We need our own single-pole fuse base for NH fuse links, sizes 000 and 00. Panel builders put one in each phase of a distribution board, and at the moment we buy them in. Plan on 100,000 a year, and it has to cost us no more than about €3 to make, fasteners included. It sits indoors behind a locked door, in air up to 40 °C, so it can be open to the touch. We'll design phase barriers and terminal covers to suit it afterwards, so leave places for them to clip on, and let poles join side by side.

The link side follows IEC 60269-2: blades 6 mm thick and 15 mm deep, jaws 56.5 mm apart inside and 3 to 5 mm open when empty. Cable lugs for M8 go on at 100 mm centres, tightened to 10 Nm with one spanner. It's rated 160 A and 690 V AC, with links that give off up to 12 W. Keep live metal at least 8 mm through air and 10 mm over surfaces from the rail, the panel and any fixing a fitter touches. Insulation has to be UL 94 V-0.

Fitters must be able to mount it from the front with a screwdriver, either on a 35 mm top-hat rail (shallow with 1 mm lips, or deep with 1.5 mm lips and a 24 mm trough) or on a panel with two screws at 25 mm through 7.5 mm holes. Pulling a link should take 60 to 250 N, and the base must stay on the rail while that happens. On an upright rail it mustn't slide under 50 N of cable weight. Keep it under 135 mm long, 60 mm high off the panel and 150 g, with three poles inside 120 mm of width.

# The design

## What the brief fixes, and what it loads

The link, lugs, rails and panel holes fix most positions. The load cases are:

- **Link pull:** 250 N, so 125 N at each contact and, on a rail, about 125 N at each rail edge.
- **Terminal:** 10 Nm, which tries to twist the contact off its seat.
- **Upright rail:** 50 N of sliding load, held by friction.
- **Current:** 160 A for years in warm air. Copper loses spring force when warm, so grip can't depend on copper alone.

## Choices that shape the base

| Question | Chosen | Alternative, and why it loses |
|---|---|---|
| Insulating body | one ribbed plastic shell | A solid ceramic block of this outline is about 37 cm³; at 2.7 g/cm³ it weighs 100 g, and the copper and steel add over 80 g. |
| Jaw | plain copper with a steel wire bow | Tin bronze at 15 % of copper's conductivity would lose about 3.2 W per contact instead of 0.5 W. A high-conductivity spring copper would work, but its price and heat treatment count against the €3. |
| Rail grip | screwed swing clamp | A sprung foot needs 50 / (2 × 0.2) = 125 N on the lip at both lip thicknesses, and the fitter must overcome it each time. |
| Terminal thread | loose bolt, head held under the tab | An M8 thread in 2 mm copper has only 2 / 1.25 = 1.6 turns. |

The body is 85 mm long. A low deck at 15 mm carries the mounting, and two pedestals lift the contacts to 23 mm. The tabs run on past the body to 120 mm overall. The jaws end at 52.5 mm.

## Carrying 160 A without heating the jaws

Each contact is one piece of 2 mm copper. The foot is 20 mm wide: 20 × 2 = 40 mm², or 4 A/mm². It forks into two leaves of 10 × 2 mm, so the leaves together keep the 40 mm². The path from stud to throat is about 42 mm, giving 19 microohms and 160² × 19e-6 = 0.5 W. The tapped hole and the springs' blind seats each narrow the path locally to about 35 mm², or 4.6 A/mm².

The leaves lean in 4 degrees and then flare out 20 degrees. The mouth is 7.9 mm wide and the throat about 4.9 mm. At the seated blade's lower edge the leaves are already about 6.3 mm apart, so only the throat touches the blade.

## Gripping the blade with steel

A bow of 2.4 mm spring wire runs under the foot and up outside the leaves. Its turned-in tips sit in blind seats near the throat. It is formed tighter than it sits, so it is preloaded. I estimate 57 N from the bow on a blade, and 77 to 90 N per face with the leaves' own share.

Four faces at friction 0.27 to 0.63 give 4 × 77 × 0.27 = 83 N up to 4 × 90 × 0.63 = 227 N to pull a link. Should warm copper lose its whole share, 4 × 57 × 0.27 = 62 N remains, so heat-aged jaws must be measured too. The wire sees 57 × 25 / 1.36 = 1,050 MPa at its back, and about a fifth more inside its 5.2 mm bends. Its grade isn't fixed yet, and has to be chosen for that stress and for relaxation when warm.

## One screw holds the contact and stops the blade

An M3.5 × 20 screw comes up from below into the foot. A 0.7 mm collar brings the tapped length to 2.7 mm. The screw's tip stands 15 mm below the top of the jaws, so it also stops the blade.

One screw can't resist 10 Nm of twist. Cheeks 2.6 mm high beside the foot and two keys in its fork do that. Two ribs pressed down from the tab stand 13.2 mm apart around the bolt's 13 mm hexagon, so one spanner is enough. The tab widens to 22 mm beyond the body, which leaves 1.4 mm of copper outside each rib.

## Clamping two kinds of rail lip

The recess is 35.6 mm wide. Two moulded hooks reach 2 mm into it, behind one lip. At the other, an M4 pin at 24 mm from centre carries a tapped steel plate. The first quarter turn swings the plate behind the lip, because a locking patch drags it round. Further turning lifts it up to 0.8 mm, so its gap closes from 1.7 to 0.9 mm and clamps either lip.

With 1 Nm and a torque factor of 0.3, the pin pulls 1 / (0.3 × 0.004) = 830 N. The plate's heel bears on the body about 3 mm behind the pin, and the lip about 6.5 mm in front: 830 × 3 / 9.5 = 260 N on the lip. That exceeds the 125 N from a link pull. Sliding needs about 2 × 0.2 × 260 = 104 N. Both sums leave out the patch's drag and the plastic's creep under the pin's head, and on a 1.5 mm lip the heel meets its pad only once the plate has tilted 0.6 mm. The clamp left then is still to be worked out.

Each hook takes about 63 N. At its step it is 5 × 2.3 mm: 63 × 1.6 / 4.4 = 23 MPa. The 1.5 mm wall behind carries more: 63 × 2.75 / 1.9 = 91 MPa if only the hook's width helps. The ribs start above this spot, so the share of the wall on either side must be worked out, or the wall thickened.

## Keeping live metal away from the screwdriver

The pin's head is the nearest touched metal. Its top lies at 11.9 mm and the contact above starts at 23 mm, so about 11 mm separates them. The contact screws' heads are live too, but sit 14.9 mm above the panel and about 13 mm from the latch plate.

## Pieces and how 100,000 a year are made

| Piece | Material | Process | What it asks of the shape |
|---|---|---|---|
| Body | PA6-GF30 V0 | injection moulding, with a side slide for the barrier catches | 1.5 mm walls and deck, 2 mm pedestal tops, 1.2 mm ribs, draft; windows above the hooks so they need no slide |
| Contact, 2 | copper ETP, silvered | progressive die | one thickness, inside bends of 1.6 mm, wide stop ribs |
| Jaw spring, 2 | spring steel, zinc | wire forming | all bends in one plane |
| Latch pin | C10C steel, zinc | cold heading, thread rolling | small head, soft tail for peening |
| Latch plate | stainless steel 420 | stamping, tapping, hardening | flat, thread cut while soft |
| Latch spring | spring steel | coiling | 0.5 mm wire, 5.3 mm outside |

The cost aim favours standard fasteners: M3.5 × 20 contact screws with locking patch, M8 × 20 bolts, plain washers, spring washers and nuts.

## Putting it together

1. Drop the latch pin into the body from above. Add its spring and plate from below, then peen the tail so that the plate can't come off.
2. Slide each bow onto its contact from the heel until the tips snap in.
3. Lay each contact on its seat and drive its screw from below. This traps the bow's back in its groove.
4. Push the bolts up through the tabs; add washers and nuts.
5. Grease the jaws, gauge them and try the latch.

## Check against the brief

| Target | Verdict |
|---|---|
| Jaws 56.5 mm apart, 3 to 5 mm open | met at nominal size: 56.5 and about 4.9 mm; the opening has only 0.1 mm in hand, so the jaws are gauged at assembly |
| M8 lugs at 100 mm | met |
| 10 Nm, one spanner | to be tested; about 52 MPa estimated in cheeks and keys |
| 160 A with a 12 W link, 40 °C air | to be tested for temperature rise |
| 690 V: 8 mm air, 10 mm surface | met for the base alone: about 11 mm at the pin's head; to be checked with a link in |
| UL 94 V-0 | not shown yet; the grade's UL card must give V-0 at about 0.9 mm, to which the 1.2 mm ribs taper |
| Both rails, from the front | met: the gap closes from 1.7 to 0.9 mm; the collars, 22.1 mm across, clear the 24 mm trough |
| Two panel screws at 25 mm, holes 7.5 mm | met: 7.5 mm at the narrowest |
| Link pull 60 to 250 N | to be tested; 83 to 227 N worked out, 62 N with relaxed copper |
| Stays on the rail during a pull | to be tested; 260 N clamp against 125 N on a 1 mm lip; clamp on a 1.5 mm lip and hook wall open |
| No sliding at 50 N | to be tested; about 104 N worked out on a 1 mm lip, 1.5 mm lip open |
| Under 135 mm long, 60 mm high | met: 120 and 52.5 mm |
| Three poles in 120 mm | met: about 107 mm |
| Under 150 g | met: 120 g |
| Poles join; barriers and covers clip on | places met: dovetails, side catches and top slots; safe joining without a barrier missed, with 5.3 mm of air between links |
| €3 | not costed; quotes for pieces, silvering and assembly must be added up before release; plain copper, stamped parts and standard fasteners serve it |

Trade-offs, and what stays open:

- On a 1 mm lip, the lifted plate lies 0.5 mm behind a ledge and can't swing open. On a 1.5 mm lip, only clamping friction holds it shut; a vibration test has to show whether that is enough.
- Jaw springs of joined poles stand only about 8.1 mm apart when empty, and slightly under 8 mm with links in; the live end plates of size 00 links, up to 30 mm wide, can come within 35.3 − 30 = 5.3 mm of each other. A flashover there could burn whoever is pulling a link, so joined poles must not be released without a phase barrier between them. Poles 39 mm apart would leave 9 mm and still fit three in 120 mm, but the body's corners and the contacts' cheeks have to be worked out afresh for that width. The model has neither the barrier nor the wider body yet.
- The pull force depends on grease and the state of the silver. At the top of the friction range little margin remains.
- Short-circuit withstand with a link fitted is a type test still to pass.

design.py (build123d, millimetres) builds the pieces and their assembly, and ends with product, the parts list, where each made piece names the folder of its shop programs. Its other words: bodies: what moves as one, the first standing still; joins: how the copies of a body hold; joints: a tree, each at 0 in the pose drawn; after: joints that move first; holds_by: the pair that keeps a setting, or hand, or load; stops: copies that meet at the end of a range; couples: gears, screws, belts and cables; springs: their two ends; order: each copy with the way it comes from, and how far; show: about six seconds of the product at work; stands: false if it is held, hung or bolted down; mounted: what a wall, door or bench holds; set: formed after fitting; yearly: how many are made in a year; spec: the ratings, loads, sizes and flows of such a product; turn: leaves its place by turning; tools: tool points with their payload.

FILE: design.py
"""Single-pole NH00 fuse base, 160 A 690 V, for a 35 mm rail or a panel."""
from math import copysign, cos, radians, sin, tan

from build123d import *


# Body: X along the base, Y across it, Z up from the panel.
LENGTH, WIDTH, CORNER = 85, 33.8, 7
WALL, TOP_WALL, RIB = 1.5, 2, 1.2
DRAFT, RIB_DRAFT = 1, 0.5
DECK_Z, SEAT_Z, RIM_Z = 15, 23, 14
IN_DECK = DECK_Z - WALL / 2
PEDESTAL_X, PEDESTAL_BLEND = 28, 3
HEEL_X, RIM_X, RIM_BLEND, EDGE_R = 28.3, 40.3, 3, 0.8
CHEEK_H, CHEEK_Y, CHEEK_R, CHEEK_SLOPE = 2.6, 13.6, 1.6, 55
KEY_Y, SEAT_PLAY = 7, 0.1  # two keys in the contact's fork share the terminal's 10 Nm with the cheeks
COVER_SLOT, COVER_SLOT_X, COVER_SLOT_Y = (4.4, 1.8), 33.2, 13.95

# Foot for the top-hat rails TH35-7.5 (1 mm lips) and TH35-15 (1.5 mm lips), IEC 60715
RAIL_X, FLOOR_Z, LIP_SLOT = 35.6 / 2, 4, 1.7
CATCH_Z = FLOOR_Z - LIP_SLOT
CROSS_X = RAIL_X + WALL
HOOK_Y, HOOK_W, HOOK_REACH, HOOK_LEAD, HOOK_WINDOW = 11.6, 5, 2, 0.5, (3, 5.6)
STEP_SLOT, STEP_REACH = 1.1, 0.4  # the thin lip goes home behind a step at each hook's root

# Panel fixing, IEC 60269-2 size 00
FIX_PITCH, FIX_D = 25, 7.8
WELL_D, WELL_Z, WELL_BLEND = 13.8, 7.5, 1.2
COLLAR_D, COLLAR_RAMP = 13, (9.6, 11.8)  # inside the deep rail's 24 mm trough
HOOK_RAMP = 10.3  # at the hooks' end the collar is cut back further, so that the rail can tilt in
ARCH_X, ARCH_Z = 5.5, 3

# Ribs under a pedestal
INNER_Y, INNER_Z, BRACE_X = 6.3, 9.5, 37.8
OUTER_Y, OUTER_Z, OUTER_END = 12.3, 4.5, (36.6, 9.8)
STRUT_X, PIP, PIP_D, POST_X, POST_D = 25, (32.5, 9.2), 2.2, 26.2, 3.8
TROUGH_Z = 19  # floor under the jaw spring's groove

# Side walls: dovetails for the next pole, catches for a phase barrier
DOVETAIL_X, DOVETAIL_Z, DOVETAIL_H = 24, 2, 11.3
FRAME_W, FRAME_OUT, SOCKET_W, DOVETAIL_ANGLE, DOVETAIL_PLAY = 11.4, 1.5, 5.6, 70, 0.15
SOCKET_LEAD = 1.2
TONGUE_X, TONGUE_R, SKID_Z, PANEL_DEPTH = 7.5, 1.2, 2, 0.3
WINDOW_W, WINDOW_Z = 4.6, (5, 12)
SLIT_X, SLIT_RIBS, SLIT_BACK_Y = (-8.7, -6.5), (-9.5, -3.1), 13.2
BARB_X, BARB_Z, BARB, WEDGE = 12.2, 8, (2.4, 0.5, 2), (1, 1.4, 3)

# Contact, IEC 60269-2 size 00: X across, Y toward the tab, origin under the screw hole
CLIP_SPAN, STUD_PITCH, OVERALL, SCREW_X = 56.5, 100, 120, 36.5
STRIP, BEND_R = 2, 1.6
MID_R = BEND_R + STRIP / 2
FOOT_W, TAB_CHAMFER, STUD_HOLE = 20, 2.5, 8.4
TAB_W, SHOULDER_Y = 22, 5.7  # 1 more a side beyond the body, for a web outside the stop ribs
LEAF_W, LEAF_H, LEAF_CHAMFER = 10, 29.5, 1
SPLAY, ROOT_BEND = 30, 135
FORK_Y, FORK_R, ROOT_LAND, PRONG_W = 2.8, 0.6, 0.5, 3.6
JAW_GAP, FREE_GAP = 4.8, 5.5  # drawn at rest, closed by the fitted spring; the leaves alone are formed to the free gap
LEAN = 4  # the leaves lean in, so that only the throat meets the 6 mm blade
FLARE, FLARE_H = 20, 4.5  # the lead-in is bent, not coined
STOP_RIB, STOP_RIB_X = (10, 3, 1.2), 8.1  # the die needs ribs 1.5 thicknesses wide
THREAD_D, THREAD_PITCH, THREAD_COLLAR = 3.5, 0.6, 0.7  # tapped collar, as high as the hole's metal gives
HEEL_Y, STUD_Y, TAB_Y = (v / 2 - SCREW_X for v in (CLIP_SPAN, STUD_PITCH, OVERALL))
LEAF_Y = HEEL_Y + LEAF_W / 2
ROOT = Location((FOOT_W / 2, FORK_Y), -SPLAY) * Pos(ROOT_LAND, -LEAF_W / 2)
CROTCH_Y = FORK_Y + (FOOT_W - PRONG_W) / 2 * tan(radians(SPLAY)) - LEAF_W / cos(radians(SPLAY))
LEAF = Location(((JAW_GAP + STRIP) / 2, LEAF_Y, LEAF_H - FLARE_H), (0, -90 - LEAN, 0))

# Jaw spring: it slides on from the heel, and its tips snap into the leaves. It presses 41 N at rest, 57 N on a blade.
WIRE, BOW_BACK, FLANK_R, FLANK, BOW_LEG = 2.4, 14.4, 20, 33, 3.7
BOW_R, BOW_RISE = 5.2, 4.2  # it runs outside the bent roots
BOW_Y, BOW_Z = -4, -1.6  # its back is trapped under the foot, in a groove of the seat
TIP_R, TIP_L, TIP_EDGE = 3.6, 0.4, 0.3  # the tips are turned in, square to the leaves
SPOT_D, SPOT_CONE = 2.6, 118  # their blind seats are spotted, not coined

# Rail latch, standing open. The pin is an M4 screw in the tapped plate: a quarter turn swings the plate behind the lip,
# and up to one turn more clamps the lip against the body. The peened tail keeps the plate on.
# A nylon locking patch on the thread takes the plate along from stop to stop, and keeps the screw tight
LATCH_X, PLATE_W, PLATE_REACH, PLATE_T, PLATE_CORNER, PLAY = 24, 7.6, 8.5, 1.8, 1, 0.2
GUARD_R, GUARD_END, NOTCH_Y = PLATE_W / 2 + PLAY, 3, -9
LIFT = 0.8  # up to the pad that backs the plate's heel
LEDGE_L = 5  # once lifted, the plate lies behind this ledge and can't swing open
BUTTRESS = (8.5, 1.5)
PIN_D, PIN_PITCH, RIVET_D, RIVET_H = 4, 0.7, 5, 0.5
HEAD_D, HEAD_H, HEAD_EDGE, HEAD_Z, DRIVER_SLOT = 6.8, 2.4, 0.3, 9.5, (1.2, 1.2)
COIL_D, COIL_WIRE = 5.3, 0.5
PIN_BORE, COIL_POCKET, COIL_Z = 4.3, 5.7, 6.6

# Fasteners; the studs take cable lugs M8
BOLT_D, BOLT_L, HEX_AF, BOLT_HEAD, NUT_H = 8, 20, 13, 5.3, 6.8
WASHER_D, WASHER_T = 16, 1.6
LOCK_BORE, LOCK_W, LOCK_T, LOCK_H = 8.2, 3, 2, 3.4  # finger tight as delivered; it closes flat on the cable lug
SCREW_L, SCREW_HEAD_D, SCREW_HEAD_H, SCREW_HOLE, BOSS_D = 20, 7, 2.6, 3.9, 9.2
BLADE_H = 15
SCREW_Z = SEAT_Z + LEAF_H - BLADE_H - SCREW_L  # the screw's tip is the stop for the fuse blade

ON_BASE = (Align.CENTER, Align.CENTER, Align.MIN)


def drafted(outline, z0, z1, draft=DRAFT):
    """An outline at z0 that narrows toward z1."""
    with BuildPart() as part:
        with BuildSketch(Plane.XY.offset(z0)):
            add(outline)
        extrude(amount=z1 - z0, taper=draft)
    return part.part


def peg(x, y, d, z0, z1, draft=DRAFT):
    with BuildSketch() as outline, Locations((x, y)):
        Circle(d / 2)
    return drafted(outline.sketch, z0, z1, draft)


def pad(x, y, size, z0, z1, draft=DRAFT, angle=0):
    with BuildSketch() as outline, Locations((x, y)):
        Rectangle(*size, rotation=angle)
    return drafted(outline.sketch, z0, z1, draft)


def rib(start, end, top, bottom):
    middle, run = (Vector(start) + Vector(end)) / 2, Vector(end) - Vector(start)
    return pad(middle.X, middle.Y, (run.length, RIB), top, bottom, RIB_DRAFT, run.get_signed_angle(Vector(1, 0)))


def across(points, y0=-WIDTH, y1=WIDTH, radius=0):
    """A side profile of (x, z) points, from y0 to y1."""
    with BuildPart() as part:
        with BuildSketch(Plane.XZ.offset(-y0)) as profile:
            Polygon(*points, align=None)
            if radius:
                fillet(profile.vertices(), radius)
        extrude(amount=y1 - y0, dir=(0, 1, 0))
    return part.part


def block(x, y, z):
    return across([(x[0], z[0]), (x[1], z[0]), (x[1], z[1]), (x[0], z[1])], *y)


def both_ends(points):
    return points + [(-x, z) for x, z in reversed(points)]


def hull(wall=0, top=0):
    """Deck and pedestals; with walls, the room inside them."""
    step = PEDESTAL_X + wall
    with BuildPart() as part:
        with BuildSketch():
            RectangleRounded(LENGTH - 2 * wall, WIDTH - 2 * wall, CORNER - wall)
        extrude(amount=SEAT_Z - top, taper=DRAFT)
        if not wall:
            fillet(part.edges().group_by(Axis.Z)[-1], EDGE_R)
        with BuildSketch(Plane.XZ) as saddle:
            Polygon(*both_ends([(step, DECK_Z - wall), (step + 0.2, SEAT_Z)]), align=None)
            fillet(saddle.vertices().group_by(Axis.Y)[0], PEDESTAL_BLEND + wall)
        extrude(amount=WIDTH, both=True, mode=Mode.SUBTRACT)
    return part.part


def underside(reach=LENGTH):
    """All that lies under the rim, which rises toward both ends."""
    return across(both_ends([(reach, -reach), (reach, RIM_Z), (RIM_X, RIM_Z), (HEEL_X, 0)]), -reach, reach, RIM_BLEND)


def pedestal_ribs(latch):
    top, root, end, side = SEAT_Z - 1, CROSS_X - 0.5, LENGTH / 2 - 1, WIDTH / 2 - 1
    with BuildPart() as outer:
        add(rib((root, OUTER_Y), (OUTER_END[0] + RIB / 2, OUTER_Y), top, FLOOR_Z))
        add(rib((OUTER_END[0], OUTER_Y), (OUTER_END[0], side), top, FLOOR_Z))
        add(across([(RAIL_X, 0), (end, 0), (end, OUTER_END[1]), OUTER_END, (RAIL_X, OUTER_Z)]), mode=Mode.SUBTRACT)
    with BuildPart() as ribs:
        add(rib((root, INNER_Y), (end, INNER_Y), top, INNER_Z))
        add(rib((CROSS_X, -INNER_Y), (BRACE_X, INNER_Y), top, INNER_Z))
        if latch:  # under the deck, the latch's boss takes the place of the inner ribs
            add(across([(0, 0), (LATCH_X, 0), (PEDESTAL_X + RIB, INNER_Z), (PEDESTAL_X, DECK_Z), (0, SEAT_Z)]), mode=Mode.SUBTRACT)
        add(rib((STRUT_X, OUTER_Y), (BRACE_X, INNER_Y), top, INNER_Z))
        add(peg(*PIP, PIP_D, top, INNER_Z, RIB_DRAFT))
        add(across([(HEEL_X, INNER_Z), (end + 1, INNER_Z), (end + 1, RIM_Z), (BRACE_X + 1, RIM_Z)]), mode=Mode.SUBTRACT)
        add(outer.part)
        mirror(about=Plane.XZ)
        add(peg(SCREW_X, 0, BOSS_D, top, SCREW_Z))
        add(block((PEDESTAL_X, SCREW_X), (-OUTER_Y, OUTER_Y), (TROUGH_Z, top)))
        add(hull(WALL / 2, TOP_WALL / 2), mode=Mode.INTERSECT)
    return ribs.part


def dovetails(side, play=0):
    """Sockets on the +Y wall or, with play, the next pole's tenons on the -Y wall."""
    depth = FRAME_OUT + 0.5
    foot = SOCKET_W + 2 * FRAME_OUT / tan(radians(DOVETAIL_ANGLE)) - 3 * play
    y, z = (WIDTH / 2 - DOVETAIL_PLAY, 0) if side > 0 else (play - WIDTH / 2 - FRAME_OUT, DOVETAIL_Z)
    with BuildSketch() as outline, Locations((DOVETAIL_X, y), (-DOVETAIL_X, y)):
        Trapezoid(foot, depth, DOVETAIL_ANGLE, align=(Align.CENTER, Align.MIN))
    return drafted(outline.sketch, z, DOVETAIL_Z + DOVETAIL_H, RIB_DRAFT)


def sockets():
    """The dovetail sockets, with their flared mouths."""
    mouth = both_ends([(SOCKET_W / 2 + SOCKET_LEAD, DOVETAIL_Z), (SOCKET_W / 2 - SOCKET_LEAD, DOVETAIL_Z + 2 * SOCKET_LEAD)])
    with BuildPart() as part:
        add(dovetails(1))
        with GridLocations(2 * DOVETAIL_X, 0, 2, 1):
            add(across(mouth, WIDTH / 2 - DOVETAIL_PLAY / 2, WIDTH / 2 + FRAME_OUT))
    return part.part


def top_pockets():
    """Wells for the panel screws and the latch pin, windows over the rail hooks, grooves for the jaw springs."""
    room = WIRE / 2 + PLAY
    with BuildPart() as part:
        with BuildSketch(Plane.YZ.offset(SCREW_X + BOW_Y), Plane.YZ.offset(-SCREW_X - BOW_Y)), Locations((0, SEAT_Z + BOW_Z - room)):
            RectangleRounded(BOW_BACK + 2 * (BOW_R + room), LEAF_H / 2, BOW_R + room, align=(Align.CENTER, Align.MIN))
        extrude(amount=WIRE / 2 + SEAT_PLAY, both=True)
        for side in (1, -1):
            add(peg(side * FIX_PITCH / 2, 0, WELL_D, WELL_Z, SEAT_Z, -DRAFT))
            add(pad(HOOK_WINDOW[0] / 2 - RAIL_X, side * HOOK_Y, HOOK_WINDOW, CATCH_Z, SEAT_Z, -RIB_DRAFT))
        add(peg(LATCH_X, 0, HEAD_D + 2 * PLAY, HEAD_Z, SEAT_Z, -RIB_DRAFT))
    return part.part


def side_pockets():
    """Window and slit that take a phase barrier's catches."""
    through = (WIDTH / 2 - WALL - 0.5, WIDTH)
    with BuildPart() as part:
        add(block((-WINDOW_W / 2, WINDOW_W / 2), through, WINDOW_Z))
        add(block((-WINDOW_W / 2, WINDOW_W / 2), (WIDTH / 2 - WALL, WIDTH), (WINDOW_Z[1], DECK_Z)))
        add(block(SLIT_X, through, (FLOOR_Z, DECK_Z - WALL)))
    return part.part


def contact_seat():
    """Cheeks beside the contact's foot and roots, and the keys in its fork, about the contact's origin."""
    slope, corner = tan(radians(SPLAY)), Vector(FOOT_W / 2 + SEAT_PLAY, FORK_Y + SEAT_PLAY / 2)
    x, y = PRONG_W / 2 + SEAT_PLAY, CROTCH_Y - SEAT_PLAY / slope
    with BuildPart() as reach:
        with BuildSketch(Plane.XY.offset(-EDGE_R)) as cheek, Locations(corner):
            Polygon((0, 0), (LEAF_W, -LEAF_W * slope), (LEAF_W, LEAF_W), (0, LEAF_W), align=None)
            fillet(cheek.vertices().sort_by_distance(corner)[0], FORK_R)
        extrude(amount=SEAT_Z)
        split(bisect_by=Plane(Location((CHEEK_Y, 0, CHEEK_H), (0, CHEEK_SLOPE, 0))), keep=Keep.BOTTOM)
    with BuildPart() as part:
        with BuildSketch(Plane.XY.offset(-SEAT_Z)), Locations((0, -SCREW_X)):
            RectangleRounded(WIDTH, LENGTH, CORNER)
        extrude(amount=SEAT_Z + CHEEK_H, taper=DRAFT)
        fillet(part.edges().group_by(Axis.Z)[-1], CHEEK_R)
        add(reach.part, mode=Mode.INTERSECT)
        with BuildSketch():
            Polygon((x, HEEL_Y), (KEY_Y, HEEL_Y), (KEY_Y, y - (KEY_Y - x) * slope), (x, y), align=None)
        extrude(amount=STRIP)
        mirror(about=Plane.YZ)
    return part.part


def body_end(latch):
    """One end of the body: the latch's, or the hooks'."""
    with BuildPart() as end:
        # Screw well, and the half collar that stands on the panel or in the rail's trough
        add(peg(FIX_PITCH / 2, 0, WELL_D + 2 * WALL, FLOOR_Z, IN_DECK, -DRAFT))
        fillet(end.edges().group_by(Axis.Z)[0], WELL_BLEND)
        add(peg(FIX_PITCH / 2, 0, COLLAR_D, FLOOR_Z, 0))
        ramp = COLLAR_RAMP[1] if latch else HOOK_RAMP
        add(across([(COLLAR_RAMP[0], 0), (FIX_PITCH, 0), (FIX_PITCH, FLOOR_Z), (ramp, FLOOR_Z)]), mode=Mode.SUBTRACT)

        # Cross wall, ribs and dovetail frame
        add(pad((RAIL_X + CROSS_X) / 2, 0, (CROSS_X - RAIL_X, WIDTH - WALL), 0, IN_DECK, -RIB_DRAFT))
        add(pedestal_ribs(latch))
        with BuildSketch(Plane.XY.offset(DOVETAIL_Z)), Locations((DOVETAIL_X, WIDTH / 2 + FRAME_OUT)):
            RectangleRounded(FRAME_W, FRAME_OUT + RIB, EDGE_R, align=(Align.CENTER, Align.MAX))
        extrude(amount=DECK_Z - DOVETAIL_Z, taper=DRAFT)

        with Locations(Location((SCREW_X, 0, SEAT_Z), -90)):
            add(contact_seat())
    return end.part


def latch_boss():
    """Bearing for the pin, with heel pad and ledge; the guard stops the plate when it is shut, the buttress when it is open."""
    middle = GUARD_R + RIB / 2
    with BuildPart() as boss:
        add(peg(LATCH_X, 0, 2 * (GUARD_R + RIB), CATCH_Z + LIFT, SEAT_Z, -RIB_DRAFT))
        add(block((0, LATCH_X), (-WIDTH, WIDTH), (0, SEAT_Z)), mode=Mode.SUBTRACT)
        add(block((CROSS_X - PLAY, LATCH_X), (-middle, middle), (FLOOR_Z, SEAT_Z)))
        add(pad(LATCH_X - LEDGE_L / 2, -middle, (LEDGE_L, RIB), CATCH_Z + PLAY, SEAT_Z, -RIB_DRAFT))
        with BuildSketch():
            with BuildLine():
                FilletPolyline((RAIL_X, middle), (LATCH_X + middle, middle), (LATCH_X + middle, -GUARD_END), radius=middle)
            trace(line_width=RIB)
        extrude(amount=SEAT_Z, taper=-RIB_DRAFT)
        add(pad(LATCH_X + GUARD_R + BUTTRESS[0] / 2, -INNER_Y, BUTTRESS, CATCH_Z - PLATE_T, SEAT_Z, -RIB_DRAFT))
        add(hull(WALL / 2, TOP_WALL / 2), mode=Mode.INTERSECT)
    return boss.part


def make_body():
    half = WIDTH / 2
    with BuildPart() as body:
        add(hull())
        add(hull(WALL, TOP_WALL), mode=Mode.SUBTRACT)

        # Rail recess; a tongue of each side wall reaches into the rail's trough
        add([block(x, (-WIDTH, WIDTH), (0, FLOOR_Z)) for x in ((TONGUE_X, RAIL_X), (-RAIL_X, SLIT_X[1]))], mode=Mode.SUBTRACT)
        fillet(body.edges().filter_by(Axis.Y).filter_by_position(Axis.X, -FIX_PITCH / 2, FIX_PITCH / 2).group_by(Axis.Z)[0], TONGUE_R)
        add(block((-RAIL_X, RAIL_X), (-WIDTH, 0), (0, SKID_Z)), mode=Mode.SUBTRACT)

        # Sunk panel, wedge and barbs for a phase barrier
        wall = Plane((0, half, 0), x_dir=(1, 0, 0), z_dir=(0, -cos(radians(DRAFT)), -sin(radians(DRAFT))))
        with BuildSketch(wall), Locations((SLIT_X[0], 0)):
            Rectangle(TONGUE_X - SLIT_X[0], 2 * SEAT_Z, align=(Align.MIN, Align.CENTER))
        extrude(amount=PANEL_DEPTH, both=True, mode=Mode.SUBTRACT)
        with BuildSketch(Plane.YZ.offset(SLIT_X[1])), Locations((half - PANEL_DEPTH - PLAY, FLOOR_Z)):
            Polygon((0, 0), (0, -WEDGE[2]), (WEDGE[1], 0), align=None)
        extrude(amount=WEDGE[0])
        with BuildSketch(Plane.YZ.offset(BARB_X), Plane.YZ.offset(-BARB_X)), Locations((half - PLAY, BARB_Z)):
            Polygon((0, 0), (BARB[1], 0), (BARB[1] / 2, BARB[2]), (0, BARB[2]), align=None)
        extrude(amount=BARB[0] / 2, both=True)

        # Arched spine between the wells, ribs behind the barrier slit, lintel over the window
        add(rib((-COLLAR_RAMP[0], 0), (COLLAR_RAMP[0], 0), IN_DECK, 0))
        with BuildSketch(Plane.XZ):
            with BuildLine():
                ThreePointArc((-ARCH_X, 0), (0, ARCH_Z), (ARCH_X, 0))
                Line((ARCH_X, 0), (-ARCH_X, 0))
            make_face()
        extrude(amount=RIB, both=True, mode=Mode.SUBTRACT)
        add([rib((x, 0), (x, half - 1), IN_DECK, FLOOR_Z) for x in SLIT_RIBS])
        add(rib(*[(x, SLIT_BACK_Y) for x in SLIT_RIBS], IN_DECK, FLOOR_Z))
        add(block((SLIT_RIBS[1], -SLIT_RIBS[1]), (half - WALL - RIB, half - 1), (WINDOW_Z[1], IN_DECK)))

        add([body_end(True), body_end(False).mirror(Plane.YZ), peg(-POST_X, 0, POST_D, DECK_Z, INNER_Z), dovetails(-1, DOVETAIL_PLAY)])

        # Latch: notch for the plate, boss, spring pocket and bore
        add(block((RAIL_X - 1, LATCH_X), (NOTCH_Y, GUARD_R), (0, FLOOR_Z)), mode=Mode.SUBTRACT)
        add(latch_boss())
        add([peg(LATCH_X, 0, COIL_POCKET, CATCH_Z + LIFT, COIL_Z), peg(LATCH_X, 0, PIN_BORE, COIL_Z, HEAD_Z, 0)], mode=Mode.SUBTRACT)

        add([sockets(), side_pockets(), top_pockets(), underside()], mode=Mode.SUBTRACT)

        # Fixed rail hooks, chamfered to lead the lip in
        tip, step, step_z = HOOK_REACH - RAIL_X, STEP_REACH - RAIL_X, FLOOR_Z - STEP_SLOT
        hook = [(-CROSS_X, 0), (tip - 2 * HOOK_LEAD, 0), (tip, 2 * HOOK_LEAD), (tip, CATCH_Z - HOOK_LEAD), (tip - HOOK_LEAD, CATCH_Z),
                (step, CATCH_Z), (step, step_z), (-CROSS_X, step_z)]
        add([across(hook, y - HOOK_W / 2, y + HOOK_W / 2) for y in (HOOK_Y, -HOOK_Y)])

        # Fixing holes, contact screw holes, slots for terminal covers
        add([peg(x, 0, FIX_D, 0, WELL_Z) for x in (FIX_PITCH / 2, -FIX_PITCH / 2)], mode=Mode.SUBTRACT)
        with Locations((0, 0, SEAT_Z)):
            with GridLocations(2 * SCREW_X, 0, 2, 1):
                CounterBoreHole(SCREW_HOLE / 2, (THREAD_D + STRIP) / 2 + PLAY, THREAD_COLLAR + PLAY)
            with GridLocations(2 * COVER_SLOT_X, 2 * COVER_SLOT_Y, 2, 2):
                Box(*COVER_SLOT, 2 * TOP_WALL, mode=Mode.SUBTRACT)
    return body.part


def bent(place, angle):
    """Where the strip runs on after a bend that starts at place."""
    radius = copysign(MID_R, angle)
    return place * Pos(0, 0, radius) * Rot(0, -angle, 0) * Pos(0, 0, -radius)


def leaf_bends():
    """Start, width and angle of a leaf's root, knee, throat and tip. X runs along the strip's middle, Z to its inner face."""
    root = ROOT * Pos(0, 0, STRIP / 2)
    slant, leaf = Plane(bent(root, ROOT_BEND)), Plane(LEAF)
    fold = Axis(slant.intersect(leaf).intersect(Plane.XZ.offset(-LEAF_Y)), slant.z_dir.cross(leaf.z_dir))
    knee_bend, throat_bend = slant.z_dir.get_angle(leaf.z_dir), LEAN + FLARE
    knee_back, throat_back = (MID_R * tan(radians(angle / 2)) for angle in (knee_bend, throat_bend))
    knee = Plane(fold.position, fold.direction.cross(slant.z_dir), slant.z_dir).location * Pos(-knee_back, 0)
    knee *= Pos(0, (LEAF_Y - bent(knee, -knee_bend).position.Y) / fold.direction.Y)
    flare = (FLARE_H - STRIP / 2 * sin(radians(FLARE))) / cos(radians(FLARE))
    return [(root, LEAF_W, ROOT_BEND), (knee, LEAF_W / fold.direction.Y, -knee_bend),
            (LEAF * Pos(-throat_back, 0), LEAF_W, -throat_bend), (LEAF * Rot(0, throat_bend, 0) * Pos(flare, 0), LEAF_W, 0)]


def strip_edges(place, width):
    return [(place * Pos(0, y)).position for y in (-width / 2, width / 2)]


def make_contact():
    bends = leaf_bends()
    with BuildPart() as contact:
        # One leaf: each bend, and the flat that follows it
        for (start, width, angle), (stop, stop_width, _) in zip(bends, bends[1:]):
            with BuildSketch(Plane(start * Rot(0, 90, 0))):
                Rectangle(STRIP, width)
            revolve(axis=Axis((0, 0, copysign(MID_R, angle)), (0, -angle, 0)).located(start), revolution_arc=abs(angle))
            flat = bent(start, angle)
            with BuildSketch(Plane(flat).offset(-STRIP / 2)):
                Polygon((0, width / 2), (0, -width / 2), *[(p.X, p.Y) for p in strip_edges(flat.inverse() * stop, stop_width)], align=None)
            extrude(amount=STRIP)
        chamfer(contact.faces().sort_by(Axis.Z)[-1].edges().sort_by(SortBy.LENGTH)[:2], LEAF_CHAMFER)

        # Seat for the spring, whose tip bears in the cone
        slope = 1 / tan(radians(SPOT_CONE / 2))
        apex, rim = bow_tip() - Vector((WIRE / 2 - TIP_EDGE) * slope, 0, 0), SPOT_D / 2
        with BuildSketch(Plane(apex, (1, 0, 0))):
            Polygon((0, 0), (STRIP, 0), (STRIP, rim), (rim * slope, rim), align=None)
        revolve(axis=Axis(apex, (1, 0, 0)), mode=Mode.SUBTRACT)
        mirror(about=Plane.YZ)

        # Forked foot with its keying prong, and the terminal tab
        crotch, fork, shoulder = (PRONG_W / 2, CROTCH_Y), (FOOT_W / 2, FORK_Y), (FOOT_W / 2, SHOULDER_Y)
        with BuildSketch() as foot:
            Polygon((0, HEEL_Y), (PRONG_W / 2, HEEL_Y), crotch, *strip_edges(ROOT, LEAF_W), fork, shoulder,
                    (TAB_W / 2, SHOULDER_Y), (TAB_W / 2, TAB_Y), (0, TAB_Y), align=None)
            fillet([foot.vertices().sort_by_distance(corner)[0] for corner in (crotch, fork)], FORK_R)
            mirror(about=Plane.YZ)
            chamfer(foot.vertices().group_by(Axis.Y)[-1], TAB_CHAMFER)
            with Locations((0, STUD_Y)):
                Circle(STUD_HOLE / 2, mode=Mode.SUBTRACT)
        extrude(amount=STRIP)

        # Two ribs, pressed out downward, hold the bolt's hexagon
        length, width, height = STOP_RIB
        for z, mode in ((0, Mode.ADD), (STRIP, Mode.SUBTRACT)):
            with BuildSketch(Plane.YZ.offset(STOP_RIB_X), Plane.YZ.offset(-STOP_RIB_X)), Locations((STUD_Y, z - height / 2)):
                Trapezoid(length, height, 45, rotation=180)
            extrude(amount=width / 2, both=True, mode=mode)

        with Locations((0, 0, -THREAD_COLLAR)):
            Cylinder((THREAD_D + STRIP) / 2, THREAD_COLLAR, align=ON_BASE)
            Cylinder(THREAD_D / 2, THREAD_COLLAR + STRIP, align=ON_BASE, mode=Mode.SUBTRACT)
    return contact.part


def bow_path():
    """Middle line of one half of the jaw spring, from its back to its tip."""
    with BuildLine() as path:
        back = Line((0, 0), (BOW_BACK / 2, 0))
        corner = JernArc(back @ 1, back % 1, BOW_R, 90)
        rise = PolarLine(corner @ 1, BOW_RISE, 90)
        flank = JernArc(rise @ 1, rise % 1, FLANK_R, FLANK)
        leg = PolarLine(flank @ 1, BOW_LEG, 90 + FLANK)
        tip = JernArc(leg @ 1, leg % 1, TIP_R, 90 - FLANK)
        PolarLine(tip @ 1, TIP_L, 180)
    return path.wire()


def bow_tip():
    x, z, _ = bow_path() @ 1
    return Vector(x, BOW_Y, BOW_Z + z)


def make_jaw_spring():
    with BuildPart() as spring:
        with BuildSketch(Plane.YZ):
            Circle(WIRE / 2)
        sweep(path=bow_path())
        chamfer(spring.faces().filter_by(GeomType.PLANE).sort_by(Axis.Y)[-1].edges(), TIP_EDGE)
        mirror(about=Plane.YZ)
    return spring.part


def make_latch_plate():
    with BuildPart() as plate:
        with BuildSketch() as outline:
            Rectangle(PLATE_W, PLATE_REACH, align=(Align.CENTER, Align.MAX))
            fillet(outline.vertices().group_by(Axis.Y)[0], PLATE_CORNER)
            Circle(PLATE_W / 2)
            Circle(PIN_D / 2, mode=Mode.SUBTRACT)
        extrude(amount=PLATE_T)
    return plate.part


def make_latch_pin(peened=True):
    """Origin level with the top of the open plate."""
    shank = HEAD_Z - CATCH_Z
    with BuildPart() as pin:
        add(peg(0, 0, PIN_D, -PLATE_T, shank, 0))
        with Locations((0, 0, shank)):
            Cylinder(HEAD_D / 2, HEAD_H, align=ON_BASE)
        chamfer(pin.edges().sort_by(Axis.Z)[-1], HEAD_EDGE)
        with Locations((0, 0, shank + HEAD_H)):
            Box(HEAD_D, DRIVER_SLOT[0], 2 * DRIVER_SLOT[1], mode=Mode.SUBTRACT)
        tail = RIVET_D if peened else PIN_D
        add(peg(0, 0, tail, -PLATE_T, -PLATE_T - RIVET_H * (RIVET_D / tail)**2, 0))
        fillet(pin.edges().sort_by(Axis.Z)[0], HEAD_EDGE)
    return pin.part


def ring(outside, bore, height):
    with BuildPart() as part:
        Cylinder(outside / 2, height, align=ON_BASE)
        Hole(bore / 2)
    return part.part


def make_latch_spring():
    return ring(COIL_D, COIL_D - 2 * COIL_WIRE, COIL_Z - CATCH_Z)


def hexagon(height):
    with BuildPart() as part:
        with BuildSketch(Plane.XZ):
            flat, corner = HEX_AF / 2 - 0.1, HEX_AF / 2 + 1.2
            Polygon((0, 0), (flat, 0), (corner, 0.8), (corner, height - 0.8), (flat, height), (0, height), align=None)
        revolve(axis=Axis.Z)
        with BuildSketch():
            RegularPolygon(HEX_AF / 2, 6, major_radius=False)
        extrude(amount=height, mode=Mode.INTERSECT)
    return part.part


def make_terminal_bolt():
    with BuildPart() as bolt:
        add(hexagon(BOLT_HEAD))
        add(peg(0, 0, BOLT_D, 0, -BOLT_L, 0))
        chamfer(bolt.edges().sort_by(Axis.Z)[0], 0.6)
    return bolt.part


def make_nut():
    with BuildPart() as nut:
        add(hexagon(NUT_H))
        Hole(BOLT_D / 2)
    return nut.part


def make_washer():
    return ring(WASHER_D, STUD_HOLE, WASHER_T)


def make_spring_washer():
    rise, radius = LOCK_H - LOCK_T, (LOCK_BORE + LOCK_W) / 2
    with BuildPart() as washer:
        with BuildLine() as turn:
            Helix(rise / 0.97, rise, radius, center=(0, 0, LOCK_T / 2))
        with BuildSketch(Plane.XZ), Locations((radius, LOCK_T / 2)):
            Rectangle(LOCK_W, LOCK_T)
        sweep(path=turn.line, is_frenet=True)
    return washer.part


def make_contact_screw():
    with BuildPart() as screw:
        Cylinder(SCREW_HEAD_D / 2, SCREW_HEAD_H, align=ON_BASE)
        fillet(screw.edges().sort_by(Axis.Z)[-1], 1.2)
        add(peg(0, 0, THREAD_D, 0, -SCREW_L, 0))
        chamfer(screw.edges().sort_by(Axis.Z)[0], 0.45)
        with BuildSketch(Plane.XZ, Plane.YZ), Locations((0, SCREW_HEAD_H - 1)):
            Trapezoid(4.2, 2, 55, rotation=180)
        extrude(amount=0.45, both=True, mode=Mode.SUBTRACT)
    return screw.part


POSE = Plane((0, 0, WIDTH / 2 + FRAME_OUT - DOVETAIL_PLAY), x_dir=(0, 1, 0), z_dir=(1, 0, 0)).location
SEATS = [POSE * Rot(0, 0, turn) * Pos(0, SCREW_X, SEAT_Z) for turn in (90, -90)]
STUDS = [seat * Pos(0, STUD_Y, STRIP) * Rot(0, 0, 90) for seat in SEATS]
LATCH = POSE * Pos(LATCH_X, 0, CATCH_Z)

if __name__ == "__main__":
    contact, jaw_spring, screw = make_contact(), make_jaw_spring(), make_contact_screw()
    bolt, washer, spring_washer, nut = make_terminal_bolt(), make_washer(), make_spring_washer(), make_nut()
    assembly = Compound(children=[
        POSE * make_body(),  # Body-1
        *[seat * contact for seat in SEATS],  # Contact
        *[seat * Location((0, BOW_Y, BOW_Z), (90, 0, 0)) * jaw_spring for seat in SEATS],  # Jaw spring
        *[seat * Location((0, 0, SCREW_Z - SEAT_Z), (180, 0, 0)) * screw for seat in SEATS],  # Contact screw
        *[stud * Location((0, 0, -STRIP), (180, 0, 0)) * bolt for stud in STUDS],  # Terminal bolt
        *[stud * washer for stud in STUDS],  # Washer
        *[stud * Location((0, 0, WASHER_T), (0, 0, 100)) * spring_washer for stud in STUDS],  # Spring washer
        *[stud * Location((0, 0, WASHER_T + LOCK_H), (0, 0, -20)) * nut for stud in STUDS],  # Nut
        LATCH * make_latch_pin(),  # Latch pin-1
        LATCH * make_latch_spring(),  # Latch spring-1
        LATCH * Location((0, 0, -PLATE_T)) * make_latch_plate(),  # Latch plate-1
    ])

FRONT, BACK = [1, 0, 0], [-1, 0, 0]
SWING = [-1.5, 91.5]
product = {
    "name": "Single-pole NH00 fuse base",
    "yearly": 100000,
    "pieces": {
        "Body": {"folder": "body", "material": "PA6-GF30 V0", "finish": "#bfc2c2 plastic"},
        "Contact": {"folder": "contact", "material": "copper ETP", "finish": "silver"},  # hard-rolled strip R290, jaws wiped with contact grease
        "Jaw spring": {"folder": "jaw_spring", "material": "spring steel", "finish": "zinc steel"},  # stress relieved before plating
        "Latch pin": {"folder": "latch_pin", "material": "cold-heading steel C10C", "finish": "zinc steel", "set": True,
                      "threads": [{"male": True, "d": PIN_D, "pitch": PIN_PITCH, "from": [0, 0, -PLATE_T], "to": [0, 0, COIL_Z - CATCH_Z]}]},
        "Latch plate": {"folder": "latch_plate", "material": "stainless steel 420", "finish": "stainless steel",
                        "threads": [{"male": False, "d": PIN_D, "pitch": PIN_PITCH, "from": [0, 0, 0], "to": [0, 0, PLATE_T]}]},
        "Latch spring": {"folder": "latch_spring", "material": "spring steel", "finish": "blackened steel"},
        "Contact screw": {"bought": "cross recess pan head screw ISO 7045 M3.5 x 20 with locking patch", "material": "steel", "finish": "zinc steel",
                          "threads": [{"male": True, "d": THREAD_D, "pitch": THREAD_PITCH, "from": [0, 0, 0], "to": [0, 0, -SCREW_L]}]},
        "Terminal bolt": {"bought": "ISO4017 M8x20", "finish": "zinc steel"},
        "Washer": {"bought": "ISO7089 M8", "finish": "zinc steel"},
        "Spring washer": {"bought": "spring lock washer DIN 127 B 8", "material": "spring steel", "finish": "zinc steel"},
        "Nut": {"bought": "ISO4032 M8", "finish": "zinc steel"},
    },
    "bodies": {"base": ["Body-1"], "latch": ["Latch plate-1"], "screw": ["Latch pin-1"]},
    "joins": [[f"Jaw spring-{n}", f"Contact-{n}", "snap"] for n in (1, 2)],
    "joints": [{"name": "latch", "type": "turn-slide", "on": "base", "moves": "latch", "at": LATCH.position, "axis": BACK,
                "range": {"turn": SWING, "slide": [-LIFT, 0]}, "after": {"latch.turn": 90}, "holds_by": ["Latch plate-1", "Latch pin-1"]},
               {"name": "clamp", "type": "hinge", "on": "base", "moves": "screw", "at": LATCH.position, "axis": BACK,
                "range": [0, 360 * LIFT / PIN_PITCH], "after": {"latch.turn": 90}, "holds_by": ["Latch pin-1", "Body-1"]}],
    "couples": [{"follows": "latch.slide", "drive": "clamp", "ratio": -PIN_PITCH / 360, "between": ["Latch plate-1", "Latch pin-1"]}],
    "stops": [{"joint": joint, "at": at, "between": ["Latch plate-1", "Body-1"]}
              for joint, at in (("latch.turn", SWING[0]), ("latch.turn", SWING[1]), ("latch.slide", -LIFT))],
    "springs": [{"copy": "Latch spring-1", "from": ["base", (POSE * Pos(LATCH_X, 0, COIL_Z)).position], "to": ["latch", LATCH.position]}],
    "order": [
        {"put": ["Body-1"]},
        {"put": ["Latch pin-1"], "from": FRONT, "travel": 30},
        {"put": ["Latch spring-1"], "from": BACK, "travel": 15},
        {"put": ["Latch plate-1"], "from": BACK, "travel": 15},
        *[step for n, heel in ((1, [0, 1, 0]), (2, [0, -1, 0])) for step in (
            {"group": f"jaw {n}", "steps": [{"put": [f"Contact-{n}"]}, {"put": [f"Jaw spring-{n}"], "from": heel, "travel": 10}]},
            {"put": [f"@jaw {n}"], "from": FRONT, "travel": 35},
            {"put": [f"Contact screw-{n}"], "from": BACK, "travel": 40})],
        {"put": ["Terminal bolt-1", "Terminal bolt-2"], "from": BACK, "travel": 45},
        *[{"put": [f"{name}-1", f"{name}-2"], "from": FRONT, "travel": 30} for name in ("Washer", "Spring washer", "Nut")],
    ],
    "show": [{"move": move, "seconds": 1.5} for move in ({"latch.turn": 90}, {"clamp": 360}, {"clamp": 0}, {"latch.turn": 0})],
    "stands": False,
    "mounted": ["Body-1"],
    "spec": {"mates": [["Contact-1", "NH00 base"], ["Body-1", "DIN foot"], ["Terminal bolt-1", "stud M8"], ["Terminal bolt-2", "stud M8"]],
             # Open to the touch, IP00. The 12 W are the fuse link's; the base itself loses about 3 W more
             "volts": 690, "amps": 160, "hz": 50, "ka": 120, "bil_kv": 8, "watts_lost": 12, "ip": 0, "grams": 120,
             "size": [SEAT_Z + LEAF_H, OVERALL, WIDTH + 2 * FRAME_OUT],
             # With the latch open, the base is tilted off its hooks before it comes forward
             "swap": {"pull": FRONT, "grip": "Body-1", "release": "latch", "live": False, "tools": True},
             # Pulling the fuse link takes 250 N at most, shared by the contacts, and by hooks and latch; a screwdriver gives 1 Nm
             "loads": [*[{"on": f"Contact-{n}", "newtons": 125, "way": FRONT, "at": (seat * Pos(0, LEAF_Y, LEAF_H - FLARE_H)).position}
                         for n, seat in enumerate(SEATS, 1)],
                       {"on": "Latch plate-1", "newtons": 125, "way": BACK, "at": (LATCH * Pos(0, RAIL_X - PLAY - LATCH_X, 0)).position},
                       {"joint": "latch", "newton_metres": 1}, {"joint": "clamp", "newton_metres": 1}]},
}
